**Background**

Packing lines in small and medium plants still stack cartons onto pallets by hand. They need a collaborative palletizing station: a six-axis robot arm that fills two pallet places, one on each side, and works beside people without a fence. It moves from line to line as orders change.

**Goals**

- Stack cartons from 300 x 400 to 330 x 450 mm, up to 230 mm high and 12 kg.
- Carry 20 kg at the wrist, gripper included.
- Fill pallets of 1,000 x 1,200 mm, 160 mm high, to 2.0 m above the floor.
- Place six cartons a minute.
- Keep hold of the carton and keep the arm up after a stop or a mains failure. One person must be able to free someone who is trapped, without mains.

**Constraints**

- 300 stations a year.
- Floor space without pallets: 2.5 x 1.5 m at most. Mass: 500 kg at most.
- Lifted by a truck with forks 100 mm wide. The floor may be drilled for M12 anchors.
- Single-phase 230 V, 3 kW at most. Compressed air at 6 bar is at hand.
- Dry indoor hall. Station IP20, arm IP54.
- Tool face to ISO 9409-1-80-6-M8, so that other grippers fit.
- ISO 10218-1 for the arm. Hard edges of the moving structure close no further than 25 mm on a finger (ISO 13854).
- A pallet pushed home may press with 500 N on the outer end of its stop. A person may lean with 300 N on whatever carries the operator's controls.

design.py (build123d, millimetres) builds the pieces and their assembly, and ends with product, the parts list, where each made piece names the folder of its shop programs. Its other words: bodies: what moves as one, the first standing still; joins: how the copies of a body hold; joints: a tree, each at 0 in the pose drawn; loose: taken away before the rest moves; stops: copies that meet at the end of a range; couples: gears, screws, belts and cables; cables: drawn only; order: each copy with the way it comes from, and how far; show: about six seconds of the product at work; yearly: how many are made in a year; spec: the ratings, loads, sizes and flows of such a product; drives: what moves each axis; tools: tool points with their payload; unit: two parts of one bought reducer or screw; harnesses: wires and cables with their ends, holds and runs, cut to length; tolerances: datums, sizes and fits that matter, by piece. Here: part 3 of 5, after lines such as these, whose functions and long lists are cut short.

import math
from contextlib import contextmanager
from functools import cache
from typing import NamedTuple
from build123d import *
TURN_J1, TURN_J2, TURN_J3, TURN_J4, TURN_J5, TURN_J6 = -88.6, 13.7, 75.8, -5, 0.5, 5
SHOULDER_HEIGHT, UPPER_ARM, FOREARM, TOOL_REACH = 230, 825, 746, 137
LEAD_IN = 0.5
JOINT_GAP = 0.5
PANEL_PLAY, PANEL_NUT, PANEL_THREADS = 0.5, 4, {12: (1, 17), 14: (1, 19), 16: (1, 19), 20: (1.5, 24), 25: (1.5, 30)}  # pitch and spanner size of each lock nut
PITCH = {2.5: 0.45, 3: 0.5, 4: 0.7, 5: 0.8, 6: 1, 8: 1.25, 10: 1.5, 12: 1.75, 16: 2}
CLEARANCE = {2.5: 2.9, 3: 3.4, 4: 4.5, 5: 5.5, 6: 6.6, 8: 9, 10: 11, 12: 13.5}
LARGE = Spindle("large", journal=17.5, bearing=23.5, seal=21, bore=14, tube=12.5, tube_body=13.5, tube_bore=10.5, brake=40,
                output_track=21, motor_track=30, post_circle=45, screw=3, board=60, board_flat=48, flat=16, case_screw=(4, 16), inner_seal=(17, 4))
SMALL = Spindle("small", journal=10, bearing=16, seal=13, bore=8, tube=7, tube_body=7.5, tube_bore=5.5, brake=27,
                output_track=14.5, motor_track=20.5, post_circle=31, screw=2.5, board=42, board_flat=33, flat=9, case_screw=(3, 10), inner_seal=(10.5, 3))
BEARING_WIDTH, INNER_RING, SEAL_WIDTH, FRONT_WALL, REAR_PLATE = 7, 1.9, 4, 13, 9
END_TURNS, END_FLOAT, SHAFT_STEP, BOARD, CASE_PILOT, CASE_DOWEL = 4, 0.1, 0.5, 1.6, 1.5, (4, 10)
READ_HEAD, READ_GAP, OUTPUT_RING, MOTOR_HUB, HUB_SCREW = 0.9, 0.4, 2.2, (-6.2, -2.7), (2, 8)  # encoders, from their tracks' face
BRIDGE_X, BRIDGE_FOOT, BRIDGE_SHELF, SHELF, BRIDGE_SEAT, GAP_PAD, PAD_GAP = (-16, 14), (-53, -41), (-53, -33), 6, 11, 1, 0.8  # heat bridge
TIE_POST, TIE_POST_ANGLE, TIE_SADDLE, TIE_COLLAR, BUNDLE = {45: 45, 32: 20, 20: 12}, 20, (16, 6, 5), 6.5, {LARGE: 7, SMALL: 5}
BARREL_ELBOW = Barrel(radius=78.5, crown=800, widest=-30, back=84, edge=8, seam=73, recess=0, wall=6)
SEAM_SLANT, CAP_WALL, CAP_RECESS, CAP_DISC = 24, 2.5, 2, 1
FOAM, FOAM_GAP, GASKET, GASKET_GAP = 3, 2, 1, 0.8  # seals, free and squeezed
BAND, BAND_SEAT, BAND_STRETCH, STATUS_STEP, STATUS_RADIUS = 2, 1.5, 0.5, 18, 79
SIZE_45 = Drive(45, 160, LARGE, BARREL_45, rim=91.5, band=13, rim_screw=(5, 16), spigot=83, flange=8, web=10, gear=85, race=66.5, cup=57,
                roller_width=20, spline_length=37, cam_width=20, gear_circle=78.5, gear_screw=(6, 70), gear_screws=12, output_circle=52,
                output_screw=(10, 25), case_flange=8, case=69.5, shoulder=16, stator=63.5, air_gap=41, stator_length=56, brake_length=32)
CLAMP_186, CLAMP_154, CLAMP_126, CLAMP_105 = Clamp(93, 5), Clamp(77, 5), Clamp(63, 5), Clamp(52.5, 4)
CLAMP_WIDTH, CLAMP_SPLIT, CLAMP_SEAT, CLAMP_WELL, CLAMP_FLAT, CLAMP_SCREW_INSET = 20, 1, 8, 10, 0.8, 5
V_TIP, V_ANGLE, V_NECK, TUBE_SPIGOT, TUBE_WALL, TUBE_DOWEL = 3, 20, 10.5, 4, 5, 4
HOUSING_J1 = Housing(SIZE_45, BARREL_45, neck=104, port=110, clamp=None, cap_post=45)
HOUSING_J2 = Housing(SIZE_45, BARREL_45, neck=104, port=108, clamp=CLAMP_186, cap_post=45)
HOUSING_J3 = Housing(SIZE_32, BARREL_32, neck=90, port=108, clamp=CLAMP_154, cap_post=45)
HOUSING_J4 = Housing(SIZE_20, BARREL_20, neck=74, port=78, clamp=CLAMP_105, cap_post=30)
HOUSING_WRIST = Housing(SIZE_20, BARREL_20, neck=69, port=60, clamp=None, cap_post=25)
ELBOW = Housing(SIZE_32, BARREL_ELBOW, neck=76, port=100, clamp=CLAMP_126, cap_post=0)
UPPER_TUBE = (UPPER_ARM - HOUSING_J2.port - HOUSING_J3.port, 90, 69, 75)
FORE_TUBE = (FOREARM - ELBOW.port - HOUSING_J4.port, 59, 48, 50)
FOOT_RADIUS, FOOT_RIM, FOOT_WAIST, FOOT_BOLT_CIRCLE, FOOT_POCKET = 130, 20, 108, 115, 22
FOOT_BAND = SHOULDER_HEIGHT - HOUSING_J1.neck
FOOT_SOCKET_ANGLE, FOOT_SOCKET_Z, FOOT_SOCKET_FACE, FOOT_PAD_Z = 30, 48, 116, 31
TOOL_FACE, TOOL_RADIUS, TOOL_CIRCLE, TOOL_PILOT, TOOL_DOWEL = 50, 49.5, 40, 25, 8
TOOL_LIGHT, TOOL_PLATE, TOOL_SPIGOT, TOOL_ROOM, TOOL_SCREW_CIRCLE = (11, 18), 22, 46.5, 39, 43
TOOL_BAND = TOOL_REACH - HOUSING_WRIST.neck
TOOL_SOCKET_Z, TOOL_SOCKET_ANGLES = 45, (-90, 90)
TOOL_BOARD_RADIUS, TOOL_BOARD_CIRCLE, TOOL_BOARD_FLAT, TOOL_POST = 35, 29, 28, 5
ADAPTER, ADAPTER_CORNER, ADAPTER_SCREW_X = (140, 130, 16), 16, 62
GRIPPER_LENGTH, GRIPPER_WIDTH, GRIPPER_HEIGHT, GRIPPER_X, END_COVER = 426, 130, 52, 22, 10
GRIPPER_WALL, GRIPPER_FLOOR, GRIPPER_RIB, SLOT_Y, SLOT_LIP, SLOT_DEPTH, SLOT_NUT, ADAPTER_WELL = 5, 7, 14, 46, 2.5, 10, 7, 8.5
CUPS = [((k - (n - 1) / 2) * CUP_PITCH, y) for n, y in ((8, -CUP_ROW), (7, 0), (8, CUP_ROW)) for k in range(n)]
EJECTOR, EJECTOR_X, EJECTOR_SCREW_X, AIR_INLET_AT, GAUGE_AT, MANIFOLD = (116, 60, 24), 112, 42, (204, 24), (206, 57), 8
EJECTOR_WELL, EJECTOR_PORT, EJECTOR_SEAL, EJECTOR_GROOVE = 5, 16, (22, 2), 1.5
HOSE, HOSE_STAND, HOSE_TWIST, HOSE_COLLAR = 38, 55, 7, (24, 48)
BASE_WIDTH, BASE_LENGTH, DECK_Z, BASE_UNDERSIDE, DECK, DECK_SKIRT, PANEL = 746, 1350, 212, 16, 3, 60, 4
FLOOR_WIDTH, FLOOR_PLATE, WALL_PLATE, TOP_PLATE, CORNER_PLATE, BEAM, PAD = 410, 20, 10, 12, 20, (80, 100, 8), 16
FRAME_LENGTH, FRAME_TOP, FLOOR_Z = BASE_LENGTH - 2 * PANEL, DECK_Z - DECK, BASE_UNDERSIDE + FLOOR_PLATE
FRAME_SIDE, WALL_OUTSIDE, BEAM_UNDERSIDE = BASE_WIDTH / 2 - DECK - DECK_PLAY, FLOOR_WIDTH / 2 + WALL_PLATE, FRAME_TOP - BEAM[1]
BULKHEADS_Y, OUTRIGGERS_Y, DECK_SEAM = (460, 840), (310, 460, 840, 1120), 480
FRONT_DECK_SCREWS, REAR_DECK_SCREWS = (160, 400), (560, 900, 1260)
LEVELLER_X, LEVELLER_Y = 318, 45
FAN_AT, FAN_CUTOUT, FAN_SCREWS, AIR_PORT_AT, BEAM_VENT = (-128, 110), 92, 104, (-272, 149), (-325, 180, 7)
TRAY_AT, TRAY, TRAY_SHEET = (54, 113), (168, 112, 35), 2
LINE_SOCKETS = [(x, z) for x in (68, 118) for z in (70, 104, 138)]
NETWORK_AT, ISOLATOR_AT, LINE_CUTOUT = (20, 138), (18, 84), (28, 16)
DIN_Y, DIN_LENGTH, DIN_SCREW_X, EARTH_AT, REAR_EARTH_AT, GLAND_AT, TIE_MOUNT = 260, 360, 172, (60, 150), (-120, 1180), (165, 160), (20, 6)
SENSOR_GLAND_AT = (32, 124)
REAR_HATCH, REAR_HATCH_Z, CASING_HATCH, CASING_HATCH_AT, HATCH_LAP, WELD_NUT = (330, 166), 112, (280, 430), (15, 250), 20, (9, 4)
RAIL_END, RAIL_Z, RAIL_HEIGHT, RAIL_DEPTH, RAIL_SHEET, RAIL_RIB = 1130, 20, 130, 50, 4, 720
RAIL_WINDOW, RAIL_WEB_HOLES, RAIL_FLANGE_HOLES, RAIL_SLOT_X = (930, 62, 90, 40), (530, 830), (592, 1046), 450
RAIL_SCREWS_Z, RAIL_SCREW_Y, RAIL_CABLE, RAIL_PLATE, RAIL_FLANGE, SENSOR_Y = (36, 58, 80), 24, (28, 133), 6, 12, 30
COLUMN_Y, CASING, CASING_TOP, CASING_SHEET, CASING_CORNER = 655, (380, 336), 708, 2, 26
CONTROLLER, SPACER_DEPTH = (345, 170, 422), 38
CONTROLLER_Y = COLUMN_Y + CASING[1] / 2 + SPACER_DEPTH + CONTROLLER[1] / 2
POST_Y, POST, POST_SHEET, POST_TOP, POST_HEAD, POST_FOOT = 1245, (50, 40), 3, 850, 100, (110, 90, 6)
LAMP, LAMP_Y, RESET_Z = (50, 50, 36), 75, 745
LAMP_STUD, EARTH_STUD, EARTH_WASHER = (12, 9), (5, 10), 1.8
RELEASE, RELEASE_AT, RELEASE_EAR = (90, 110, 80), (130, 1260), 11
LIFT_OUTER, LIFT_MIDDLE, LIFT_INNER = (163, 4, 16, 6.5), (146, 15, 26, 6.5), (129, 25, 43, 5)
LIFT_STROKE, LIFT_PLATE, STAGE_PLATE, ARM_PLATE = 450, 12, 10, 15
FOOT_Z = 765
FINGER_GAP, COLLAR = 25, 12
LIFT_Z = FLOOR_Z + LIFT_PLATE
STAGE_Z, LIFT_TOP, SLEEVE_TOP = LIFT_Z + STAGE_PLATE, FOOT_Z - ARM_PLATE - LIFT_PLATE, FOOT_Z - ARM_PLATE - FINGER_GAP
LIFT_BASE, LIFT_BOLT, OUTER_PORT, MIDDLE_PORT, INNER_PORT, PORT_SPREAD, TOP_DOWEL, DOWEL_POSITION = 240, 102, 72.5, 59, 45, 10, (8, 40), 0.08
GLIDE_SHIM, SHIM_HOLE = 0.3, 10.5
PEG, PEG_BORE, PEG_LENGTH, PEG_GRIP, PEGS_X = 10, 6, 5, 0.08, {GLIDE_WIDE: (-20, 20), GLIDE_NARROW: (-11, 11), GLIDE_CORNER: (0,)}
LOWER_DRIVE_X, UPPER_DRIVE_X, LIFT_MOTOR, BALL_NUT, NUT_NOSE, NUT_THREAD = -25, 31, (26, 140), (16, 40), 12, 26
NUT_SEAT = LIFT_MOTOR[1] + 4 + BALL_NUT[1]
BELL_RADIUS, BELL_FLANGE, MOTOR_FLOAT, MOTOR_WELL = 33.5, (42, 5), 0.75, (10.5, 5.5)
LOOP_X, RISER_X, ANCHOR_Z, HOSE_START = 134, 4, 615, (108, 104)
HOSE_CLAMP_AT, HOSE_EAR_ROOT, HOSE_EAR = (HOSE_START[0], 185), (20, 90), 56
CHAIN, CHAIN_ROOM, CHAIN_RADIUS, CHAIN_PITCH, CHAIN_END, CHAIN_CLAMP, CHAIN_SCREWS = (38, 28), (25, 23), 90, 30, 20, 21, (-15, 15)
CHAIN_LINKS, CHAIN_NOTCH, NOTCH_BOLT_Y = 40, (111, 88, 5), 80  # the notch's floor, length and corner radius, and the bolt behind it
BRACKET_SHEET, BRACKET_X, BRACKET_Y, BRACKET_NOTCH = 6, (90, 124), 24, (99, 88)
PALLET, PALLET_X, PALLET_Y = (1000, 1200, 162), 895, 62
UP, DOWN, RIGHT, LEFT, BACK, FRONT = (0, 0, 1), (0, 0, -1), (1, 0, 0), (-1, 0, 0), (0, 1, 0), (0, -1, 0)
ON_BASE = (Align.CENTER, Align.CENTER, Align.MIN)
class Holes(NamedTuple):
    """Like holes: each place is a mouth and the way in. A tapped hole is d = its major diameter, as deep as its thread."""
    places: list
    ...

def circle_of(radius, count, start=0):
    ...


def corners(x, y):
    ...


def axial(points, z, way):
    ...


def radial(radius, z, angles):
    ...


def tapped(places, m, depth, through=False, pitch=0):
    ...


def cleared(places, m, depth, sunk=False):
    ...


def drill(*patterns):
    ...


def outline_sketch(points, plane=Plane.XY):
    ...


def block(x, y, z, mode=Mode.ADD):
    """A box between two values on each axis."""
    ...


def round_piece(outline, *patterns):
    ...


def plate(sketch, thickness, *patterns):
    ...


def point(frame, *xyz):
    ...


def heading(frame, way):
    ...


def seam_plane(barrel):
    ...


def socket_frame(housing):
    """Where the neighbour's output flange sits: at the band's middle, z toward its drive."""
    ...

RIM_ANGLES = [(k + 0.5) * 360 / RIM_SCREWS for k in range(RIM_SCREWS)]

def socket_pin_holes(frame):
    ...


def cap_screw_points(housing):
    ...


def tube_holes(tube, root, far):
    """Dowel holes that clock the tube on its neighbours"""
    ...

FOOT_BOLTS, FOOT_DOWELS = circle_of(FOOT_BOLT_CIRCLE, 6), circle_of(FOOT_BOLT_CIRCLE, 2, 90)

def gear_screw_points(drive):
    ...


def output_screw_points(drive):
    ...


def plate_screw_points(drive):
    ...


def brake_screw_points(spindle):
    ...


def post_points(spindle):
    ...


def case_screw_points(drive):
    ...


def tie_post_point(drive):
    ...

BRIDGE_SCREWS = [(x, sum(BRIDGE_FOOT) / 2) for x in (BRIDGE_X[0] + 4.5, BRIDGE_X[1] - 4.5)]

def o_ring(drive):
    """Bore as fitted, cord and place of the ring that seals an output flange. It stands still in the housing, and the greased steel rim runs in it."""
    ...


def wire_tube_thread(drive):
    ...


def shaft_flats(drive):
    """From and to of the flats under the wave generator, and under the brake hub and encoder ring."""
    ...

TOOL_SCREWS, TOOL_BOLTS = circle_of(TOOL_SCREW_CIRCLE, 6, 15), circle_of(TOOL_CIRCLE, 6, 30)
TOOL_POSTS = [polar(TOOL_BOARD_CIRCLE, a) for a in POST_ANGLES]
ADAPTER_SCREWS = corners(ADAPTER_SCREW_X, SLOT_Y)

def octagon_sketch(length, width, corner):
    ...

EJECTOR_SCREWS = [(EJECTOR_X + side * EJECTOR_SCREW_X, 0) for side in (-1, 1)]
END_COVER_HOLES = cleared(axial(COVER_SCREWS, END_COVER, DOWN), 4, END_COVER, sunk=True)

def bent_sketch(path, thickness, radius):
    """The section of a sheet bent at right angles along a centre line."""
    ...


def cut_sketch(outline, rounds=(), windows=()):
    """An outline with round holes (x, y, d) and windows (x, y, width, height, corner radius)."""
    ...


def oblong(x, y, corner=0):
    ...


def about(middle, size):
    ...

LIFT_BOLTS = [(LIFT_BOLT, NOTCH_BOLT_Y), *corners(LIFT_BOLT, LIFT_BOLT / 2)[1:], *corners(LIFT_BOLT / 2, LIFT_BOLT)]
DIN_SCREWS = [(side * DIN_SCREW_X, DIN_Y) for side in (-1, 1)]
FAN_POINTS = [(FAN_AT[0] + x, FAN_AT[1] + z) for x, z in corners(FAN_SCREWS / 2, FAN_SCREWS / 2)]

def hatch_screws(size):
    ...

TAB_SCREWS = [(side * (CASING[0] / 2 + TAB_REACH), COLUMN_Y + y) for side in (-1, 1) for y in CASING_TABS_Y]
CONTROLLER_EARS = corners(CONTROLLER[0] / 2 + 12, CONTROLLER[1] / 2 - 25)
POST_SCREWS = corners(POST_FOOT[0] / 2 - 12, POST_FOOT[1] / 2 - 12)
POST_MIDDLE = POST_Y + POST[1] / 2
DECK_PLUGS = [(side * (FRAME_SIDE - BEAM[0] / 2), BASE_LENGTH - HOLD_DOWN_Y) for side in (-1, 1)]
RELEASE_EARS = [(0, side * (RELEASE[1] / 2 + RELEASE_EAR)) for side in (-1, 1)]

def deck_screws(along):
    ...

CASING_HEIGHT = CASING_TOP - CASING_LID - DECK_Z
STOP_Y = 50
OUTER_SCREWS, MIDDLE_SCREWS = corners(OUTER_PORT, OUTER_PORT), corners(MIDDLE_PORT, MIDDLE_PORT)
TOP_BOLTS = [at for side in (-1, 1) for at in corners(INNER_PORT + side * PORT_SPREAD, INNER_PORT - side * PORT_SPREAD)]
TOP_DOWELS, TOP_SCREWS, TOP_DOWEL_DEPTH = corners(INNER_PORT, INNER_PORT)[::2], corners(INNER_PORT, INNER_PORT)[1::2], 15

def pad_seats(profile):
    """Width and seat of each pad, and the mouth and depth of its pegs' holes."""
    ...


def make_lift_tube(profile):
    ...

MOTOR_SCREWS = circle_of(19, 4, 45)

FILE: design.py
BELL_SCREWS, NUT_POST_SCREWS = circle_of((BELL_RADIUS + BELL_FLANGE[0]) / 2, 4, 45), circle_of(14, 4, 45)


def shifted(points, x):
    return [(x + u, v) for u, v in points]


def motor_holes(x, z, way):
    """Oversize: the motor finds the axis of its nut with the lift closed, and is tightened there."""
    places = axial(shifted(MOTOR_SCREWS, x), z, way)
    return [Holes(places, 5 + 2 * MOTOR_FLOAT, LIFT_PLATE, through=True), Holes(places, *MOTOR_WELL)]


LIFT_BASE_HOLES = [cleared(axial(OUTER_SCREWS, 0, UP), 8, LIFT_PLATE, sunk=True), *motor_holes(LOWER_DRIVE_X, 0, UP)]
STAGE_HOLES = [cleared(axial(MIDDLE_SCREWS, 0, UP), 8, STAGE_PLATE, sunk=True), cleared(axial(shifted(NUT_POST_SCREWS, UPPER_DRIVE_X), 0, UP), 3, STAGE_PLATE, sunk=True),
               tapped(axial(shifted(BELL_SCREWS, LOWER_DRIVE_X), BELL_FLANGE[1], UP), 3, STAGE_PLATE - BELL_FLANGE[1], through=True)]
BELL_RECESS = Holes(axial([(LOWER_DRIVE_X, 0)], 0, UP), 2 * BELL_FLANGE[0] + 0.5, BELL_FLANGE[1])
LIFT_TOP_HOLES = [cleared(axial(TOP_SCREWS, LIFT_PLATE, DOWN), 6, LIFT_PLATE, sunk=True), *motor_holes(UPPER_DRIVE_X, LIFT_PLATE, DOWN),
                  cleared(axial(TOP_BOLTS, LIFT_PLATE, DOWN), 10, LIFT_PLATE), Holes(axial(TOP_DOWELS, LIFT_PLATE, DOWN), TOP_DOWEL[0] + 0.05, LIFT_PLATE, through=True, reamed=True)]
BRACKET_SCREWS = [((BRACKET_NOTCH[0] + BRACKET_X[1]) / 2, BRACKET_Y + y) for y in (10, 28)]
ARM_PLATE_HOLES = [cleared(axial(TOP_BOLTS, ARM_PLATE, DOWN), 10, ARM_PLATE), tapped(axial(FOOT_BOLTS, ARM_PLATE, DOWN), 12, ARM_PLATE, through=True),
                   Holes(axial(FOOT_DOWELS, ARM_PLATE, DOWN), 8, 11, reamed=True), tapped(axial(BRACKET_SCREWS, 0, UP), 5, 9),
                   Holes(axial(TOP_DOWELS, ARM_PLATE, DOWN), TOP_DOWEL[0] + 0.05, ARM_PLATE, through=True, reamed=True),
                   tapped(axial([HOSE_CLAMP_AT], ARM_PLATE, DOWN), 6, ARM_PLATE, through=True)]


def make_lift_base():
    """With the lift down, the energy chain's bend hangs into the notch in its edge"""
    floor, length, radius = CHAIN_NOTCH
    with BuildSketch() as sketch:
        add(cut_sketch(oblong(about(0, LIFT_BASE), about(0, LIFT_BASE), 10), [(x, y, CLEARANCE[12]) for x, y in LIFT_BOLTS]))
        SlotCenterPoint((LOWER_DRIVE_X, -LIFT_BASE / 2), (LOWER_DRIVE_X, 0), 14, mode=Mode.SUBTRACT)
        add(oblong((floor, LIFT_BASE), about(LOOP_FIXED_Y + CHAIN_RADIUS, length), radius), mode=Mode.SUBTRACT)
    return plate(sketch.sketch, LIFT_PLATE, *LIFT_BASE_HOLES)


def stage_sketch():
    return cut_sketch(octagon_sketch(LIFT_MIDDLE[0], LIFT_MIDDLE[0], LIFT_MIDDLE[1] - 1), [(LOWER_DRIVE_X, 0, 2 * BELL_RADIUS + 1)])


def make_stage_plate():
    return plate(stage_sketch(), STAGE_PLATE, BELL_RECESS, *STAGE_HOLES)


def make_lift_top():
    """Flush with the inner profile, so that no edge closes on the others."""
    with BuildSketch() as sketch:
        add(octagon_sketch(LIFT_INNER[0], *LIFT_INNER[:2]))
        SlotCenterPoint((LIFT_BASE / 2, 0), (UPPER_DRIVE_X, 0), 14, mode=Mode.SUBTRACT)
    return plate(sketch.sketch, LIFT_PLATE, *LIFT_TOP_HOLES)


def make_arm_plate():
    """Its ear, behind the foot, carries the hose's clamp"""
    with BuildSketch() as sketch:
        Circle(FOOT_RADIUS - 1)
        SlotCenterPoint((Vector(HOSE_EAR_ROOT) + Vector(HOSE_CLAMP_AT)) / 2, HOSE_CLAMP_AT, HOSE_EAR)
    return plate(sketch.sketch, ARM_PLATE, *ARM_PLATE_HOLES)


BELL_LENGTH, BELL_BORE, NUT_POST_LENGTH = NUT_SEAT + NUT_NOSE, LIFT_MOTOR[0] + 1.5, LIFT_TOP - NUT_SEAT - STAGE_Z
BELL_OUTLINE = [(BELL_BORE, 0), (BELL_FLANGE[0], 0), BELL_FLANGE, (BELL_RADIUS, BELL_FLANGE[1]), (BELL_RADIUS, BELL_LENGTH), (NUT_THREAD / 2, BELL_LENGTH),
                (NUT_THREAD / 2, NUT_SEAT), (BELL_BORE, NUT_SEAT)]
NUT_POST_OUTLINE = [(10, 0), (17.5, 0), (17.5, NUT_POST_LENGTH), (NUT_THREAD / 2, NUT_POST_LENGTH), (NUT_THREAD / 2, NUT_POST_LENGTH - 16),
                    (NUT_THREAD / 2 - 0.75, NUT_POST_LENGTH - 16), (NUT_THREAD / 2 - 0.75, NUT_POST_LENGTH - 20), (10, NUT_POST_LENGTH - 20)]
BELL_HOLES, NUT_POST_HOLES = cleared(axial(BELL_SCREWS, 0, UP), 3, BELL_FLANGE[1], sunk=True), tapped(axial(NUT_POST_SCREWS, 0, UP), 3, 8)


def make_nut_bell():
    """The stage plate lies on its flange; the screws only keep it from turning."""
    return round_piece(BELL_OUTLINE, BELL_HOLES)


def make_nut_post():
    return round_piece(NUT_POST_OUTLINE, NUT_POST_HOLES)


@cache
def make_lift_motor():
    radius, length = LIFT_MOTOR
    outline = [(0, -11), (6, -11), (6, 0), (radius, 0), (radius, 90), (radius - 1, 91), (radius, 92), (radius, length), (6.03, length), (6.03, length - 25), (0, length - 25)]
    return round_piece(outline, Holes(axial(MOTOR_SCREWS, 0, UP), 5, 12))


@cache
def make_ball_screw():
    start, end = LIFT_MOTOR[1], NUT_SEAT + NUT_NOSE + LIFT_STROKE
    return round_piece([(0, start - 25), (6, start - 25), (6, start + 0.5), (8, start + 0.5), (8, end), (9.5, end), (9.5, end + 4), (0, end + 4)])


@cache
def make_ball_nut():
    start, end = NUT_SEAT - BALL_NUT[1], NUT_SEAT + NUT_NOSE
    return round_piece([(8.05, start), (BALL_NUT[0], start), (BALL_NUT[0], NUT_SEAT), (NUT_THREAD / 2, NUT_SEAT), (NUT_THREAD / 2, end), (8.05, end)])


ANCHOR_SCREWS = [(x, ANCHOR_Z) for x in (30, 52)]
ANCHOR_HOLES = tapped([((x, -LIFT_OUTER[0] / 2, z), BACK) for x, z in ANCHOR_SCREWS], 5, LIFT_OUTER[3], through=True)


def make_outer_tube():
    with BuildPart() as tube:
        add(make_lift_tube(LIFT_OUTER))
        drill(ANCHOR_HOLES)
    return tube.part


LOOP_FIXED_Y, LOOP_DROP = (CHAIN[1] - LIFT_OUTER[0]) / 2, FOOT_Z - ARM_PLATE - ANCHOR_Z
# Both strands hang equally long with the lift down; at full stroke the bend still ends below the fixed bracket
CHAIN_STRAND = round((CHAIN_LINKS * CHAIN_PITCH - math.pi * CHAIN_RADIUS) / 2, 1)
LOOP_MOVING_Y, BEND_Z = LOOP_FIXED_Y + 2 * CHAIN_RADIUS, ANCHOR_Z - CHAIN_END / 2 - CHAIN_STRAND
CHAIN_HOLES = cleared([((x, CHAIN[1] / 2, ANCHOR_Z - BEND_Z), FRONT) for x in CHAIN_SCREWS], 4, CHAIN[1])
ANCHOR_TAPS = tapped(axial([(LOOP_X + x, ANCHOR_Z) for x in CHAIN_SCREWS], 0, UP), 4, DECK, through=True)
BRACKET_TAPS = tapped([((LOOP_X + x, LOOP_MOVING_Y + CHAIN[1] / 2 + BRACKET_SHEET, -LOOP_DROP), FRONT) for x in CHAIN_SCREWS], 4, BRACKET_SHEET, through=True)


def make_energy_chain(with_bend):
    """A strand, with the end bracket that clamps the cables. The links roll from strand to strand; each strand is drawn as one piece"""
    with BuildSketch() as section:
        Rectangle(*CHAIN)
        Rectangle(*CHAIN_ROOM, mode=Mode.SUBTRACT)
    with BuildPart() as chain:
        extrude(section.sketch, CHAIN_STRAND)
        with Locations(*[(0, 0, CHAIN_STRAND - (k + 0.5) * CHAIN_PITCH) for k in range(int(CHAIN_STRAND / CHAIN_PITCH))]):
            Box(CHAIN_ROOM[0], CHAIN[1], CHAIN_PITCH / 2, mode=Mode.SUBTRACT)
        with Locations((0, 0, ANCHOR_Z - BEND_Z)):
            Box(*CHAIN, CHAIN_END)
            Cylinder(CHAIN_CLAMP / 2, CHAIN_END, mode=Mode.SUBTRACT)
        drill(CHAIN_HOLES)
        if with_bend:
            revolve(section.sketch, Axis((0, CHAIN_RADIUS, 0), RIGHT), 180)
    return chain.part


def make_loop_anchor():
    return plate(cut_sketch(oblong((RISER_X + 14, LOOP_X + 22), about(ANCHOR_Z, 20), 4), [(x, z, CLEARANCE[5]) for x, z in ANCHOR_SCREWS]), DECK, ANCHOR_TAPS)


BRACKET_HOLE = Holes(axial([HOSE_START], 0, DOWN), 20 + PANEL_PLAY, BRACKET_SHEET, through=True)


def loop_bracket_blank():
    t, (left, right) = BRACKET_SHEET, BRACKET_X
    y = LOOP_MOVING_Y + (CHAIN[1] + t) / 2
    with BuildPart() as bracket:
        extrude(Plane.YZ.offset(left) * bent_sketch([(BRACKET_Y, -t / 2), (y, -t / 2), (y, -LOOP_DROP - 12)], t, t), LOOP_X + 21 - left, dir=RIGHT)
        block((right, 200), (0, y + t), (16 - LOOP_DROP, 1), Mode.SUBTRACT)
        block((0, BRACKET_NOTCH[0]), (0, BRACKET_NOTCH[1]), (-t, 0), Mode.SUBTRACT)
        # Left square, the corner behind the notch would close to 23 mm on the outer profile
        low = BRACKET_NOTCH[1] - 2
        extrude(outline_sketch([(left - 2, low), (left + 8, low), (left - 2, low + 10)]), 2 * t, both=True, mode=Mode.SUBTRACT)
        drill(Holes(axial(BRACKET_SCREWS, 0, DOWN), 6, t, through=True), BRACKET_HOLE)
    return bracket.part


def make_loop_bracket():
    with BuildPart() as bracket:
        add(loop_bracket_blank())
        drill(BRACKET_TAPS)
    return bracket.part


# ---------------------------------------------------------------- what the station works on


@cache
def make_pallet():
    width, length, height = PALLET
    with BuildPart() as pallet:
        Box(*PALLET, align=ON_BASE)
        for side in (-1, 1):
            block(about(0, width), (side * 55, side * 475), (30, height - 45), Mode.SUBTRACT)
            block((side * 50, side * 400), about(0, length), (0, height - 50), Mode.SUBTRACT)
    return pallet.part


@cache
def make_carton(size):
    with BuildPart() as carton:
        Box(*size, align=ON_BASE)
        with Locations((0, 0, size[2])):
            Box(3, size[1], 2, mode=Mode.SUBTRACT)
    return carton.part


# ---------------------------------------------------------------- the arm's frames

MOUNT = Pos(0, COLUMN_Y, FOOT_Z)
SHOULDER = MOUNT * Rot(0, 0, TURN_J1) * Pos(0, 0, SHOULDER_HEIGHT)
UPPER = SHOULDER * Rot(0, TURN_J2, 0) * Pos(0, -HOUSING_J1.port - HOUSING_J2.neck, 0)
FORE = UPPER * Pos(0, HOUSING_J3.neck + ELBOW.neck, UPPER_ARM) * Rot(0, TURN_J3, 0)
AT_ELBOW = FORE * Plane((0, 0, 0), UP, BACK).location

# Each housing: z along its axis toward the cap, x toward its side port. Wrist 1 is clamped on with its axis square to the elbow's.
AT = {1: SHOULDER * Rot(0, 0, -90), 2: UPPER * Plane((0, 0, 0), UP, FRONT).location, 3: UPPER * Plane((0, 0, UPPER_ARM), DOWN, FRONT).location,
      4: FORE * Plane((0, 0, FOREARM), DOWN, LEFT).location}
AT[5] = AT[4] * Rot(0, 0, TURN_J4) * Plane((0, 0, -HOUSING_J4.neck - HOUSING_WRIST.port), UP, FRONT).location
AT[6] = AT[5] * Rot(0, 0, TURN_J5) * Plane((0, 0, -HOUSING_WRIST.neck - HOUSING_WRIST.port), UP, RIGHT).location
TOOL = AT[6] * Pos(0, 0, -TOOL_REACH) * Rot(0, 0, TURN_J6 - 90)
GRIPPER = TOOL * Pos(GRIPPER_X, 0, -ADAPTER[2])

# For each axis: its housing, the link that carries it, the link that its output flange is fixed to, and where that flange sits
AXES = {1: (HOUSING_J1, "shoulder", "carriage", MOUNT * Pos(0, 0, FOOT_BAND)),
        2: (HOUSING_J2, "upper arm", "shoulder", AT[1] * socket_frame(HOUSING_J1)),
        3: (HOUSING_J3, "upper arm", "forearm", AT_ELBOW * socket_frame(ELBOW)),
        4: (HOUSING_J4, "forearm", "wrist", AT[5] * socket_frame(HOUSING_WRIST)),
        5: (HOUSING_WRIST, "wrist", "hand", AT[6] * socket_frame(HOUSING_WRIST)),
        6: (HOUSING_WRIST, "hand", "tool", TOOL * Pos(0, 0, TOOL_BAND))}
HOUSING_NAMES = {HOUSING_J1: ("Shoulder housing", "Status cap"), HOUSING_J2: ("Upper arm housing", "Cap 45"), HOUSING_J3: ("Elbow housing", "Cap 32"),
                 HOUSING_J4: ("Forearm housing", "Cap 20"), HOUSING_WRIST: ("Wrist housing", "Cap 20")}

# ---------------------------------------------------------------- places, joins and order of assembly

PLACES, BODIES, JOINS, STANDARD, ORDER = {}, {"base": []}, [], {}, []
BENCHES, WORLD, COLUMN = [ORDER], Location(), Pos(0, COLUMN_Y, 0)
FACING_FRONT, FACING_RIGHT, UPSIDE_DOWN = Plane.XZ.location, Plane.YZ.location, Rot(180, 0, 0)


def copy_of(name, body, place):
    PLACES.setdefault(name, []).append(place)
    BODIES.setdefault(body, []).append(f"{name}-{len(PLACES[name])}")
    return BODIES[body][-1]


def step(copies, come=UP, travel=60):
    BENCHES[-1].append({"put": copies, "from": list(come), "travel": travel})
    return copies


def put(name, body, place, come=UP, travel=60, **joins):
    """Fits one copy; each keyword is a kind of join, with the copy or copies that it is made to."""
    copy = step([copy_of(name, body, place)], come, travel)[0]
    JOINS.extend([copy, other, kind] for kind, others in joins.items() for other in ([others] if isinstance(others, str) else others))
    return copy


@contextmanager
def group(name, come=UP, travel=60):
    """What is put inside is built aside, and then fitted as one."""
    BENCHES.append([])
    yield
    steps = BENCHES.pop()
    BENCHES[-1].append({"group": name, "steps": steps})
    step([f"@{name}"], come, travel)


def screws(kind, m, length, body, frame, places):
    """In the arm, the lift and the gripper they are set with thread locker, as are the ball nuts"""
    standard = {"Cap": "ISO4762", "Button": "ISO7380", "Countersunk": "ISO10642", "Set": "ISO4026"}[kind]
    name, by_way = f"{kind} screw M{m}x{length}", {}
    STANDARD[name] = {"bought": f"{standard} M{m}x{length}"}
    for at, way in places:
        out = tuple(-v for v in way)
        by_way.setdefault(out, []).append(copy_of(name, body, frame * Plane(at, z_dir=out).location))
    for out, copies in by_way.items():
        step(copies, heading(frame, out), length + 10)


def thread(male, d, pitch, start, end, x=0, y=0):
    return {"male": male, "d": d, "pitch": pitch, "from": [x, y, start], "to": [x, y, end]}


def standoffs(m, length, body, frame, points, stay=False):
    """A stay draws a cap onto its seat; it is of nylon, which bends aside and so passes no side load to the encoders' board."""
    name = f"{'Cap stay' if stay else 'Standoff'} M{m}x{length}"
    kind, material, finish = ("nylon hexagon spacer with brass threads", "PA6", "white plastic") if stay else ("hexagon spacer", "steel", "zinc steel")
    STANDARD[name] = {"bought": f"{kind} M{m} x {length}, male and female", "material": material, "finish": finish,
                      "threads": [thread(True, m, PITCH[m], 0, -6), thread(False, m, PITCH[m], length, length - min(7, length - 1))]}
    return step([copy_of(name, body, frame * Pos(x, y)) for x, y in points], heading(frame, UP), 30)


def dowel(d, length, body, place, come, into):
    STANDARD[f"Dowel {d}x{length}"] = {"bought": f"ISO2338 {d}x{length}"}
    put(f"Dowel {d}x{length}", body, place, come, 30, press=into)


def lock_nut(m):
    pitch, _ = PANEL_THREADS[m]
    STANDARD[f"Panel nut M{m}"] = {"bought": f"lock nut M{m} x {pitch}", "material": "brass", "finish": "nickel", "threads": [thread(False, m, pitch, 0, PANEL_NUT)]}
    return f"Panel nut M{m}"


def panel_part(name, m, body, place, sheet, way_out=(0, 0, -40)):
    """A part whose threaded nose goes through a sheet, and its lock nut behind."""
    put(name, body, place, heading(place, UP))
    nut = copy_of(lock_nut(m), body, place * Pos(0, 0, -sheet) * UPSIDE_DOWN * Rot(0, 0, 30))
    BENCHES[-1].append({"put": [nut], "path": [heading(place, (0, 0, -13)), heading(place, way_out)]})


TIES = {}


def tie_mount(name, on, at, along, out, bundle):
    """A stick-on mount for a bundle of that diameter"""
    place = Plane(at, along, out).location
    TIES[name] = {"tie": put("Tie mount", "base", place, out, 45, glue=on), "at": point(place, 0, 0, TIE_MOUNT[1] + bundle / 2 + 0.2), "along": along}


def tie_pair(name, copy, place, bundle, **more):
    """One tie round the arm's power wires and its bus pair; they run along z, and x points away from what holds them."""
    for kind, at in (("power", (bundle / 2 + 0.7, -1.3, 0)), ("bus", (3, bundle / 2 + 0.3, 0))):
        TIES[f"{name} {kind}"] = {"tie": copy, "at": point(place, *at), "along": heading(place, UP), **more}


# Modules on the rail, each with its x, width, length and height
RAIL_DEVICES = {"Breaker": (130, 36, 86, 70), "Mains terminals": (96, 22, 70, 50), "Switched terminals": (65, 32, 70, 50),
                "Power supply": (10, 65, 124, 105), "Lift controller": (-60, 60, 110, 85), "Field module": (-128, 60, 100, 65)}


def build_base():
    floor = put("Floor plate", "base", Pos(0, 0, BASE_UNDERSIDE))
    walls = [put("Side wall", "base", Pos(x, 0, 0) * FACING_RIGHT, weld=floor) for x in (-WALL_OUTSIDE, FLOOR_WIDTH / 2)]
    for y in BULKHEADS_Y:
        put("Bulkhead", "base", Pos(0, y + WALL_PLATE / 2, 0) * FACING_FRONT, travel=200, weld=[floor, *walls])
    put("Top plate", "base", Pos(0, 0, FRAME_TOP - TOP_PLATE), weld=walls)
    for side, wall, name in zip((-1, 1), walls, ("Left beam", "Right beam")):
        x = WALL_OUTSIDE if side > 0 else BEAM[0] - FRAME_SIDE
        ribs = [put("Outrigger", "base", Pos(x, y + WALL_PLATE / 2, 0) * FACING_FRONT, weld=wall) for y in OUTRIGGERS_Y]
        beam = put(name, "base", Pos(side * (FRAME_SIDE - BEAM[0] / 2), 0, FRAME_TOP - BEAM[1] / 2), (side, 0, 0), weld=ribs)
        for y in (LEVELLER_Y, BASE_LENGTH - LEVELLER_Y):
            pad = put("Foot pad", "base", Pos(side * WALL_OUTSIDE, y, BEAM_UNDERSIDE - PAD) * Rot(0, 0, 90 - 90 * side), (side, 0, 0), 200, weld=[wall, beam])
            if y == LEVELLER_Y:
                put("Corner plate", "base", Pos(side * FRAME_SIDE - CORNER_PLATE * (side > 0), 0, 0) * FACING_RIGHT, (side, 0, 0), weld=pad)
    front, tray = Pos(0, PANEL, 0) * FACING_FRONT, Pos(0, PANEL + TRAY[2], 0) * FACING_FRONT
    with group("front", FRONT, 80):
        panel = put("Front panel", "base", front, weld=[*walls, "Left beam-1", "Right beam-1", "Corner plate-1", "Corner plate-2"])
        back = put("Socket tray", "base", tray * Pos(*TRAY_AT), BACK, weld=panel)
        for z in (-TRAY[1] / 2 - TRAY_SHEET, TRAY[1] / 2):
            put("Tray lid", "base", Pos(TRAY_AT[0], 0, TRAY_AT[1] + z), BACK, weld=back)
    put("Rear panel", "base", Pos(0, BASE_LENGTH, 0) * FACING_FRONT, BACK, weld=[*walls, "Left beam-1", "Right beam-1"])
    for k, y in enumerate(BULKHEADS_Y, 1):
        put("Edge strip", "base", Pos(0, y - WALL_PLATE / 2, 0) * FACING_FRONT, FRONT, glue=f"Bulkhead-{k}")
    for k, (x, y) in enumerate(corners(LEVELLER_X, BASE_LENGTH / 2 - LEVELLER_Y)):
        with group(f"foot {k + 1}", DOWN, 100):
            put("Levelling foot", "base", Pos(x, BASE_LENGTH / 2 + y, 0))
            put("Lock nut", "base", Pos(x, BASE_LENGTH / 2 + y, BEAM_UNDERSIDE - PAD - 14.8))
    put("Filter fan", "base", FACING_FRONT * Pos(*FAN_AT), FRONT)
    screws("Countersunk", 4, 16, "base", FACING_FRONT, axial(FAN_POINTS, 10, DOWN))
    panel_part("Air inlet", 20, "base", FACING_FRONT * Pos(*AIR_PORT_AT), PANEL)
    for name, points in (("Line socket", LINE_SOCKETS), ("Network socket", [NETWORK_AT]), ("Isolator", [ISOLATOR_AT])):
        for at in points:
            put(name, "base", tray * Pos(*at), FRONT, 90, snap=back)
    for side in (-1, 1):
        for name, at in (("Cable gland", GLAND_AT), ("Sensor gland", SENSOR_GLAND_AT)):
            put(name, "base", Plane((side * WALL_OUTSIDE, *at), z_dir=(side, 0, 0)).location, (side, 0, 0), 20)
    rail = put("Top hat rail", "base", Pos(0, DIN_Y, FLOOR_Z), travel=200)
    screws("Button", 5, 10, "base", WORLD, axial(DIN_SCREWS, FLOOR_Z + 1, DOWN))
    for at in (EARTH_AT, REAR_EARTH_AT):
        put("Earth lock washer", "base", Pos(*at, FLOOR_Z))
        put("Earth screw", "base", Pos(*at, FLOOR_Z + EARTH_WASHER))
    for name, (x, *_) in RAIL_DEVICES.items():
        put(name, "base", Pos(x, DIN_Y, FLOOR_Z + 7.5), travel=200, snap=rail)
    for name, wall, side, z, bundle in (("mains", walls[1], 1, 110, 9), ("control", walls[0], -1, 130, 7), ("network", walls[0], -1, 90, 6)):
        for k, y in enumerate((DIN_Y + 100, COLUMN_Y)[name != "network":]):
            tie_mount(f"{name} {k + 1}", wall, (side * FLOOR_WIDTH / 2, y, z), BACK, (-side, 0, 0), bundle)
    tie_mount("lower motor", floor, (LOWER_DRIVE_X, COLUMN_Y - LIFT_BASE / 2 - 14, FLOOR_Z), BACK, UP, 7)
    tie_mount("arm cable", floor, (-LIFT_BASE / 2 - 25, COLUMN_Y + 45, FLOOR_Z), BACK, UP, 10)
    tie_mount("right sensor", panel, (0, PANEL, 188), RIGHT, BACK, 4)


def grommet(x, out, into):
    put("Grommet", "base", Plane((x, *RAIL_CABLE), z_dir=(out, 0, 0)).location, (out, 0, 0), 15, press=into)


def build_rails():
    for count, side, name, beam in ((1, -1, "Left rail", "Left beam-1"), (2, 1, "Right rail", "Right beam-1")):
        grommet(side * FRAME_SIDE, side, beam)
        grommet(side * (FRAME_SIDE - BEAM[0]), -side, beam)
        with group(name.lower(), (side, 0, 0)):
            rail = put(name, "base", WORLD)
            for piece, x, t in (("Rail rib", RAIL_RIB, RAIL_PLATE), ("Rail flange", FRAME_SIDE, RAIL_FLANGE), ("Rail end", RAIL_END - RAIL_PLATE, RAIL_PLATE)):
                put(piece, "base", Pos(side * x - t * (side < 0), 0, 0) * FACING_RIGHT, FRONT, weld=rail)
            put("Sensor tab", "base", Pos(side * RAIL_WINDOW[0], SENSOR_Y + RAIL_SHEET, RAIL_Z + RAIL_SHEET) * FACING_FRONT, FRONT, weld=rail)
            for k, x in enumerate((RAIL_WINDOW[0] - 60, RAIL_WEB_HOLES[0]), 1):
                tie_mount(f"{name.lower()} {k}", rail, (side * x, RAIL_CABLE[0] - 4, RAIL_Z + RAIL_HEIGHT - RAIL_SHEET), RIGHT, DOWN, 4)
        screws("Cap", 12, 30, "base", WORLD, [((side * (FRAME_SIDE + RAIL_FLANGE), RAIL_SCREW_Y, z), (-side, 0, 0)) for z in RAIL_SCREWS_Z])
        grommet(side * (RAIL_RIB + RAIL_PLATE), side, f"Rail rib-{count}")
        panel_part("Pallet sensor", 12, "base", Pos(side * RAIL_WINDOW[0], SENSOR_Y, RAIL_WINDOW[1]) * FACING_FRONT, RAIL_SHEET)


LOWER_DRIVE, UPPER_DRIVE = COLUMN * Pos(LOWER_DRIVE_X, 0, LIFT_Z), COLUMN * Pos(UPPER_DRIVE_X, 0, LIFT_TOP) * UPSIDE_DOWN


def spindle_drive(place, case, screw):
    step([copy_of("Lift motor", case, place), copy_of("Ball screw", screw, place), copy_of("Ball nut", "stage", place)], UP, 500)


def padded_tube(name, body, profile):
    with group(name.lower(), UP, 750):
        tube = put(name, body, COLUMN)
        for width, seat, *_ in pad_seats(profile):
            shim, pad = copy_of(f"Glide shim {width}", body, COLUMN * seat), copy_of(f"Glide pad {width}", body, COLUMN * seat * Pos(0, 0, GLIDE_SHIM))
            BENCHES[-1].extend({"put": [copy], "path": [heading(seat, (0, 0, PEG_LENGTH + 1)), [0, 0, 70]]} for copy in (shim, pad))
            JOINS.append([pad, tube, "press"])


CHAIN_STRANDS = {"base": COLUMN * Pos(LOOP_X, LOOP_FIXED_Y, BEND_Z), "carriage": COLUMN * Pos(LOOP_X, LOOP_MOVING_Y, BEND_Z) * Rot(0, 0, 180)}

def build_lift():
    base, stage, top = (COLUMN * Pos(0, 0, z) for z in (FLOOR_Z, LIFT_Z, LIFT_TOP))
    with group("lift", UP, 250):
        spindle_drive(LOWER_DRIVE, "base", "lower screw")
        put("Nut bell", "stage", LOWER_DRIVE, UP, 700)
        put("Stage plate", "stage", stage, UP, 700)
        screws("Countersunk", 3, 8, "stage", LOWER_DRIVE, BELL_HOLES.places)
        put("Nut post", "stage", COLUMN * Pos(UPPER_DRIVE_X, 0, STAGE_Z), RIGHT, 100)
        screws("Countersunk", 3, 16, "stage", stage, STAGE_HOLES[1].places)
        spindle_drive(UPPER_DRIVE, "carriage", "upper screw")
        padded_tube("Inner tube", "carriage", LIFT_INNER)
        padded_tube("Middle tube", "stage", LIFT_MIDDLE)
        screws("Countersunk", 8, 35, "stage", stage, STAGE_HOLES[0].places)
        padded_tube("Outer tube", "base", LIFT_OUTER)
        for k, under in enumerate(("Outer tube-1", "Lift collar-1")):
            put("Lift collar", "base", COLUMN * Pos(0, 0, SLEEVE_TOP + k * COLLAR), glue=under)
        put("Lift base", "base", base, DOWN)
        screws("Countersunk", 8, 35, "base", base, LIFT_BASE_HOLES[0].places)
        for at in TOP_DOWELS:
            dowel(*TOP_DOWEL, "carriage", top * Pos(*at, -TOP_DOWEL_DEPTH), UP, "Inner tube-1")
        put("Lift top", "carriage", top)
        screws("Countersunk", 6, 25, "carriage", top, LIFT_TOP_HOLES[0].places)
        for body, drive in (("base", LOWER_DRIVE), ("carriage", UPPER_DRIVE)):
            screws("Cap", 5, 16, body, drive, axial(MOTOR_SCREWS, MOTOR_WELL[1] - LIFT_PLATE, UP))
        anchor = COLUMN * Pos(0, -LIFT_OUTER[0] / 2, 0) * FACING_FRONT
        put("Loop anchor", "base", anchor, FRONT)
        tie_mount("riser", "Outer tube-1", (RISER_X - 26, COLUMN_Y - LIFT_OUTER[0] / 2, 300), UP, FRONT, 20)
        tie_mount("anchor up", "Outer tube-1", (RISER_X, COLUMN_Y - LIFT_OUTER[0] / 2, ANCHOR_Z), UP, FRONT, 20)
        screws("Button", 5, 8, "base", anchor, axial(ANCHOR_SCREWS, DECK, DOWN))
        step([copy_of(f"Energy chain {strand}", body, CHAIN_STRANDS[body]) for strand, body in (("fixed", "base"), ("moving", "carriage"))], RIGHT)
        screws("Cap", 4, 35, "base", CHAIN_STRANDS["base"], CHAIN_HOLES.places)
    screws("Cap", 12, 30, "base", base, axial(LIFT_BOLTS, LIFT_PLATE, DOWN))


POST_HEAD_AT = Pos(0, POST_Y, POST_TOP + POST[1] / 2)
CASING_FLANK = COLUMN * Pos(0, 0, DECK_Z) * Pos(CASING[0] / 2, *CASING_HATCH_AT) * FACING_RIGHT


def earthed_deck(name, at):
    deck, stud = put(name, "base", Pos(0, 0, DECK_Z)), Pos(*at, FRAME_TOP) * UPSIDE_DOWN
    put("Deck earth stud", "base", stud, DOWN, weld=deck)
    put("Earth lock washer", "base", stud, DOWN)
    put("Earth nut", "base", stud * Pos(0, 0, EARTH_WASHER), DOWN)
    return deck


def screw_deck(along):
    for at, way in deck_screws(along):
        put("Deck shim", "base", Pos(0, 0, DECK_Z) * Plane(at, (0, way[0], 0), way).location * Pos(0, 0, DECK), DOWN, 30)
    screws("Button", 5, 12, "base", Pos(0, 0, DECK_Z), deck_screws(along))


def build_superstructure():
    deck = Pos(0, 0, DECK_Z)
    with group("rear deck", UP, 650):
        sheet = earthed_deck("Rear deck", REAR_EARTH_AT)
        for at in DECK_PLUGS:
            put("Deck plug", "base", deck * Pos(*at), press=sheet)
    screw_deck(REAR_DECK_SCREWS)
    with group("casing", UP, 600):
        wrap, rear = put("Casing", "base", COLUMN * deck), COLUMN * deck * Pos(0, CASING[1] / 2, 0)
        for at in hatch_screws(CASING_HATCH):
            put("Weld nut", "base", CASING_FLANK * Pos(*at, -CASING_SHEET) * UPSIDE_DOWN, LEFT, 20, weld=wrap)
        back = put("Casing back", "base", rear * FACING_FRONT, BACK, weld=wrap)
        put("Casing top", "base", COLUMN * deck * Pos(0, 0, CASING_HEIGHT), weld=[wrap, back])
        put("Controller spacer", "base", rear * Pos(0, 0, 8), BACK, weld=back)
        for x, y in TAB_SCREWS:
            put("Casing tab", "base", deck * Pos(x, y) * Rot(0, 0, 180 * (x < 0)), DOWN, weld=wrap)
    screws("Button", 5, 16, "base", deck, axial(TAB_SCREWS, PANEL, DOWN))
    box = deck * Pos(0, CONTROLLER_Y)
    face = box * Plane((-CONTROLLER[0] / 2, 0, CONTROLLER[2]), FRONT, LEFT).location
    step([copy_of("Controller", "base", box), copy_of("Controller switch", "base", face * Pos(-54, -42)), copy_of("Pendant socket", "base", face * Pos(4, -40)),
          copy_of("Controller terminals", "base", face * Pos(52, -160) * Rot(0, 0, 180))], BACK, 100)
    screws("Button", 6, 16, "base", box, axial(CONTROLLER_EARS, 3, DOWN))
    put("Brake release", "base", deck * Pos(*RELEASE_AT))
    screws("Button", 5, 16, "base", deck * Pos(*RELEASE_AT), axial(RELEASE_EARS, PANEL, DOWN))
    with group("post"):
        foot = put("Post foot", "base", deck * Pos(0, POST_MIDDLE))
        post = put("Post", "base", deck * Pos(0, POST_Y, POST_FOOT[2]), weld=foot)
        head = put("Post head", "base", POST_HEAD_AT, weld=post)
        for name, z in (("post top", RESET_Z - 80), ("post foot", DECK_Z + 110)):
            tie_mount(name, post, (0, POST_Y + POST[1] - POST_SHEET, z), UP, FRONT, 5)
    screws("Button", 6, 16, "base", deck * Pos(0, POST_MIDDLE), axial(POST_SCREWS, POST_FOOT[2], DOWN))
    panel_part("Signal lamp", LAMP_STUD[0], "base", POST_HEAD_AT * Pos(0, LAMP_Y, POST[1] / 2), POST_SHEET, (0, POST_HEAD, 0))
    panel_part("Reset button", 16, "base", Plane((0, POST_Y + POST[1], RESET_Z), z_dir=BACK).location, POST_SHEET)
    panel_part("Emergency stop", 16, "base", POST_HEAD_AT * Pos(POST[0] / 2, STOP_Y, 0) * FACING_RIGHT, POST_SHEET, (-POST_HEAD, 0, 0))
    for y, way in ((0, FRONT), (POST_HEAD, BACK)):
        put("Tube plug", "base", POST_HEAD_AT * Plane((0, y, 0), RIGHT, way).location, way, press=head)


def of_axis(name, n, by_spindle=False):
    """The copy of a drive's piece that belongs to axis n."""
    kinds = [AXES[k][0].drive.spindle.name if by_spindle else AXES[k][0].drive.size for k in range(1, n + 1)]
    return f"{name} {kinds[-1]}-{kinds.count(kinds[-1])}"


def build_drive(n):
    """Motor, brake and gear of one axis, as one cartridge."""
    housing, body, output, seat = AXES[n]
    drive, rotor = housing.drive, f"J{n} rotor"
    size, spindle, kind = drive.size, drive.spindle, drive.spindle.name
    at, out = AT[n] * Pos(0, 0, housing.front), seat * Pos(0, 0, drive.band / 2 + JOINT_GAP)
    rear, front = heading(at, UP), heading(at, DOWN)
    case = put(f"Motor case {size}", body, at)
    dowel(*CASE_DOWEL, body, at * Pos(0, drive.gear_circle, drive.shoulder_z - CASE_DOWEL[1] / 2), rear, case)
    put(f"Stator {size}", body, at, rear, 80, glue=case)
    put(f"Shaft seal {kind}", body, at * Pos(0, 0, drive.case_z), front, press=case)
    with group(f"J{n} shaft", rear, 120):
        shaft = put(f"Rotor shaft {size}", rotor, at)
        put(f"Rotor {size}", rotor, at, rear, 120, glue=shaft)
        for z, come in ((drive.case_z + FRONT_WALL - BEARING_WIDTH, front), (drive.plate_z, rear)):
            inner, outer = step([copy_of(f"Bearing inner ring {kind}", rotor, at * Pos(0, 0, z)), copy_of(f"Bearing outer ring {kind}", body, at * Pos(0, 0, z))], come)
            JOINS.append([inner, shaft, "press"])
    put(f"Rear plate {size}", body, at, rear, press=outer)
    screws("Cap", spindle.screw, 16, body, at, axial(plate_screw_points(drive), drive.brake_z, DOWN))
    brake = at * Pos(0, 0, drive.brake_z)
    step([copy_of(f"Brake {size}", body, brake), copy_of(f"Brake hub {size}", rotor, brake), copy_of(f"Brake disc {size}", rotor, brake)], rear)
    screws("Cap", spindle.screw, drive.brake_length + 8, body, brake, axial(brake_screw_points(spindle), drive.brake_length, DOWN))
    put(f"Motor encoder ring {kind}", rotor, at * Pos(0, 0, drive.track_z), rear)
    screws("Set", *HUB_SCREW, rotor, at, radial(spindle.flat + HUB_SCREW[1], drive.track_z + sum(MOTOR_HUB) / 2, [0]))
    standoffs(spindle.screw, drive.post_length, body, brake, post_points(spindle))
    post, = standoffs(spindle.screw, TIE_POST[size], body, brake, [tie_post_point(drive)])
    tie_pair(f"J{n} port", post, brake * Pos(*tie_post_point(drive), TIE_POST[size] - 4) * Pos(spindle.screw, 0), BUNDLE[spindle], after=post)
    gear = step([copy_of(f"Wave generator {size}", rotor, at), copy_of(f"Flexspline {size}", output, out), copy_of(f"Circular spline {size}", body, at),
                 copy_of(f"Roller bearing outer ring {size}", body, at), copy_of(f"Roller bearing inner ring {size}", output, out)], front)
    JOINS.append([gear[0], shaft, "press"])
    put(f"Inner seal {kind}", rotor, at * Pos(0, 0, shaft_flats(drive)[0][0] - spindle.inner_seal[1]), front, press=gear[0])
    screws("Countersunk", *spindle.case_screw, body, at, axial(case_screw_points(drive), drive.shoulder_z, DOWN))


CAP_POSTS = {}


def build_joint(n):
    """A housing with its cartridge, output flange and board."""
    housing, body, output, seat = AXES[n]
    drive, spindle = housing.drive, housing.drive.spindle
    at, out = AT[n] * Pos(0, 0, housing.front), seat * Pos(0, 0, drive.band / 2 + JOINT_GAP)
    rear, front = heading(at, UP), heading(at, DOWN)
    put(HOUSING_NAMES[housing][0], body, AT[n])
    with group(f"J{n} drive", front, 220):
        build_drive(n)
    screws("Cap", *drive.gear_screw, body, at, axial(gear_screw_points(drive), drive.flange + 1 + drive.gear_screw[0], UP))
    put(f"O-ring {drive.size}", body, at * Pos(0, 0, o_ring(drive)[2]), front)
    put(f"Output flange {drive.size}", output, out, front)
    screws("Cap", *drive.output_screw, output, out, axial(output_screw_points(drive), drive.flange - drive.web, UP))
    with group(f"J{n} wire tube", rear, 260):
        tube = put(f"Wire tube {drive.size}", output, out)
        put(f"Output encoder ring {spindle.name}", output, out * Pos(0, 0, drive.track_z), rear, glue=tube)
    put(lock_nut(wire_tube_thread(drive)["d"]), output, out * Pos(0, 0, drive.flange - drive.web - PANEL_NUT), front)
    if spindle is LARGE:
        put(f"Heat bridge {drive.size}", body, at * Pos(0, 0, drive.brake_z), rear, 90)
        screws("Cap", 3, 16, body, at, axial(BRIDGE_SCREWS, drive.brake_z + BRIDGE_SEAT, DOWN))
        put("Gap pad", body, at * Pos(0, 0, drive.board_z - PAD_GAP), rear, 90, glue=of_axis("Heat bridge", n))
    with group(f"J{n} board", rear, 90):
        board = put(f"Drive board {spindle.name}", body, at * Pos(0, 0, drive.board_z))
        bush = put(f"Tail bush {spindle.name}", body, at * Pos(0, 0, drive.board_z), rear, snap=board)
    collar = Plane((0, spindle.tube_bore, drive.board_z + BOARD + TIE_COLLAR / 2), FRONT, UP if spindle is LARGE else DOWN)
    tie_pair(f"J{n} shaft", bush, at * collar.location, BUNDLE[spindle], **({"after": "@tool plate"} if n == 6 else {}))
    CAP_POSTS[n] = standoffs(spindle.screw, housing.cap_post, body, at * Pos(0, 0, drive.board_z + BOARD), post_points(spindle), stay=True)


def close_rim(n):
    housing, _, output, seat = AXES[n]
    drive = housing.drive
    screws("Countersunk", *drive.rim_screw, output, seat, radial(drive.rim - BAND_SEAT, 0, RIM_ANGLES))
    for at, way in socket_pin_holes(seat).places if drive is SIZE_45 else ():
        put("Rim pin", output, Plane(at, z_dir=way).location * Pos(0, 0, LEAD_IN), [-v for v in way], 30,
            press=[of_axis("Output flange", n), "Arm foot-1" if n == 1 else "Shoulder housing-1"])
    BENCHES[-1].append({"put": [copy_of(f"Band {drive.size}", output, seat)], "from": heading(seat, UP), "travel": 30})


HOLDERS = []


def close_clamp(clamp, body, frame):
    """Two halves, their screws, and the hose holder on the first."""
    halves = [frame, frame * Rot(0, 0, 180)]
    for half in halves:
        put(f"Clamp half {2 * clamp.radius:g}", body, half, heading(half, BACK), 120)
    for half in halves:
        screws("Cap", clamp.screw, 16, body, half, [((clamp.radius - CLAMP_SCREW_INSET, CLAMP_SEAT, 0), FRONT)])
    holder = frame * Plane((0, clamp.radius - CLAMP_FLAT, 0), UP, BACK).location
    HOLDERS.append((put("Hose holder" if HOLDERS else "Hose clamp", body, holder, heading(holder, UP)), body, holder * Pos(0, 0, HOSE_STAND)))
    screws("Cap", 6, 16, body, holder, axial([(0, 0)], 8, DOWN))


def dowelled_tube(name, body, frame, tube, root, far):
    with group(name.lower(), heading(frame, UP)):
        copy = put(name, body, frame)
        for (x, y, z), way in tube_holes(tube, root, far).places:
            dowel(TUBE_DOWEL, 10, body, frame * Pos(x, y, z + way[2] - 5), heading(frame, (0, 0, -way[2])), copy)
        for k, (clamp, z) in enumerate(((root, TIE_SADDLE[0] / 2), (far, tube[0] - TIE_SADDLE[0] / 2)), 1):
            place = frame * Plane((0, 4.2 - clamp.bore, z), UP, BACK).location
            saddle = put("Tie saddle", body, place, heading(frame, DOWN if k == 1 else UP), 30, glue=copy)
            tie_pair(f"{name.lower()} {k}", saddle, place * Plane((0, 0, TIE_SADDLE[2]), UP, RIGHT).location, BUNDLE[LARGE if tube is UPPER_TUBE else SMALL], after=f"@{name.lower()}")


def build_arm():
    under = MOUNT * Pos(0, 0, -ARM_PLATE)
    with group("arm plate", UP, 200):
        seat = put("Arm plate", "carriage", under)
        for x, y in FOOT_DOWELS:
            dowel(8, 20, "carriage", MOUNT * Pos(x, y, -11), UP, seat)
        put("Loop bracket", "carriage", under, DOWN)
        panel_part("Air inlet", 20, "carriage", under * Pos(*HOSE_START), BRACKET_SHEET)
        screws("Button", 5, 12, "carriage", under, axial(BRACKET_SCREWS, -BRACKET_SHEET, UP))
    screws("Cap", 10, 50, "carriage", MOUNT, axial(TOP_BOLTS, 0, DOWN))
    screws("Cap", 4, 35, "carriage", CHAIN_STRANDS["carriage"], CHAIN_HOLES.places)
    put("Arm foot", "carriage", MOUNT)
    screws("Cap", 12, 35, "carriage", MOUNT, axial(FOOT_BOLTS, FOOT_RIM, DOWN))
    put("Hose clamp", "carriage", MOUNT * Pos(*HOSE_CLAMP_AT) * Rot(0, 0, 90))
    screws("Cap", 6, 16, "carriage", MOUNT, axial([HOSE_CLAMP_AT], 8, DOWN))
    put("Arm socket", "carriage", FOOT_SOCKET, heading(FOOT_SOCKET, UP))
    for n in (1, 2):
        with group(f"J{n}", heading(AT[n], UP)):
            build_joint(n)
        close_rim(n)
    dowelled_tube("Upper arm tube", "upper arm", UPPER * Pos(0, 0, HOUSING_J2.port), UPPER_TUBE, CLAMP_186, CLAMP_154)
    close_clamp(CLAMP_186, "upper arm", UPPER * Pos(0, 0, HOUSING_J2.port) * Rot(0, 0, 90 + HOSE_TWIST))
    with group("J3", heading(UPPER, UP)):
        build_joint(3)
    close_clamp(CLAMP_154, "upper arm", UPPER * Pos(0, 0, UPPER_ARM - HOUSING_J3.port) * Rot(0, 0, 90 + HOSE_TWIST))
    put("Forearm root", "forearm", AT_ELBOW, heading(AT_ELBOW, UP))
    close_rim(3)
    dowelled_tube("Forearm tube", "forearm", FORE * Pos(0, 0, ELBOW.port), FORE_TUBE, CLAMP_126, CLAMP_105)
    close_clamp(CLAMP_126, "forearm", FORE * Pos(0, 0, ELBOW.port) * Rot(0, 0, 90))
    with group("J4", heading(FORE, UP)):
        build_joint(4)
    close_clamp(CLAMP_105, "forearm", FORE * Pos(0, 0, FOREARM - HOUSING_J4.port) * Rot(0, 0, 90))
    for n in (5, 6):
        with group(f"J{n}", heading(AT[n], LEFT)):
            build_joint(n)
        close_rim(n - 1)


FOOT_SOCKET = MOUNT * Rot(0, 0, FOOT_SOCKET_ANGLE) * Pos(FOOT_SOCKET_FACE, 0, FOOT_SOCKET_Z) * FACING_RIGHT
TOOL_SOCKETS = [TOOL * Rot(0, 0, angle) * Pos(TOOL_RADIUS, 0, TOOL_SOCKET_Z) * FACING_RIGHT for angle in TOOL_SOCKET_ANGLES]


def build_tool_flange():
    up, down = heading(TOOL, UP), heading(TOOL, DOWN)
    put("Tool housing", "tool", TOOL, down)
    close_rim(6)
    for socket in TOOL_SOCKETS:
        put("Tool socket", "tool", socket, heading(socket, UP), 30)
    with group("tool plate", down):
        face = put("Tool plate", "tool", TOOL)
        put("Tool light", "tool", TOOL, up, glue=face)
        standoffs(2.5, TOOL_POST, "tool", TOOL * Pos(0, 0, TOOL_PLATE), TOOL_POSTS)
        put("Tool board", "tool", TOOL * Pos(0, 0, TOOL_PLATE + TOOL_POST), up)
        screws("Cap", 2.5, 5, "tool", TOOL, axial(TOOL_POSTS, TOOL_PLATE + TOOL_POST + BOARD, DOWN))
    screws("Countersunk", 3, 30, "tool", TOOL, axial(TOOL_SCREWS, 0, UP))


def close_caps():
    for n, (housing, body, *_) in AXES.items():
        barrel, drive, rear = housing.barrel, housing.drive, heading(AT[n], UP)
        casting, name = HOUSING_NAMES[housing]
        put(f"Cap gasket {drive.size}", body, AT[n] * seam_plane(barrel).location, rear, 120, glue=f"{casting}-{2 if n == 6 else 1}")
        with group(f"J{n} cap", rear, 120):
            cap = put(name, body, AT[n])
            if housing is HOUSING_J1:
                put("Status light", body, AT[n] * Pos(0, 0, barrel.back - STATUS_STEP), glue=cap)
        screws("Cap", drive.spindle.screw, 8, body, AT[n], axial(cap_screw_points(housing), housing.post_top + CAP_WALL, DOWN))
        put("Wrist keypad" if n == 6 else f"Cap disc {drive.size}", body, AT[n] * Pos(0, 0, barrel.back - CAP_RECESS), rear, glue=cap)
    put("Root gasket", "forearm", AT_ELBOW * Pos(0, 0, BARREL_ELBOW.seam), heading(AT_ELBOW, UP), glue="Forearm root-1")
    put("Root cap", "forearm", AT_ELBOW, heading(AT_ELBOW, UP))
    screws("Cap", 3, 8, "forearm", AT_ELBOW, axial(cap_screw_points(ELBOW), BARREL_ELBOW.seam + CAP_WALL, DOWN))


def build_gripper():
    up, down = heading(TOOL, UP), heading(TOOL, DOWN)
    dowel(TOOL_DOWEL, 16, "tool", TOOL * Pos(-TOOL_CIRCLE, 0, -8), down, "Tool plate-1")
    put("Gripper adapter", "tool", TOOL, down)
    screws("Cap", 8, 20, "tool", TOOL, axial(TOOL_BOLTS, ADAPTER_WELL - ADAPTER[2], UP))
    with group("gripper", down):
        put("Gripper body", "tool", GRIPPER)
        for x, y in ADAPTER_SCREWS:
            put("Slot nut", "tool", GRIPPER * Pos(x - GRIPPER_X, y, -SLOT_LIP), heading(TOOL, RIGHT if x > 0 else LEFT), 200)
        for turn in (0, 180):
            end = GRIPPER * Rot(0, 0, turn) * Pos(GRIPPER_LENGTH / 2, 0, 0) * FACING_RIGHT
            put("End gasket", "tool", end, heading(end, UP))
            put("End cover", "tool", end * Pos(0, 0, GASKET_GAP), heading(end, UP))
            screws("Countersunk", 4, 20, "tool", end * Pos(0, 0, GASKET_GAP), END_COVER_HOLES.places)
        put("Ejector O-ring", "tool", GRIPPER * Pos(EJECTOR_X, 0, EJECTOR_GROOVE / 2), up)
        put("Ejector", "tool", GRIPPER, up)
        screws("Cap", 4, 25, "tool", GRIPPER, axial(EJECTOR_SCREWS, EJECTOR[2] - EJECTOR_WELL, DOWN))
        put("Vacuum gauge", "tool", GRIPPER * Pos(*GAUGE_AT, MANIFOLD), up)
        places = [GRIPPER * Pos(x, y, -GRIPPER_HEIGHT) for x, y in CUPS]
        nipples, cups = (step([copy_of(name, "tool", place) for place in places], down, 30) for name in ("Cup nipple", "Suction cup"))
        JOINS.extend([cup, nipple, "press"] for cup, nipple in zip(cups, nipples))
    screws("Cap", 6, 16, "tool", TOOL, axial(ADAPTER_SCREWS, -ADAPTER_WELL, DOWN))
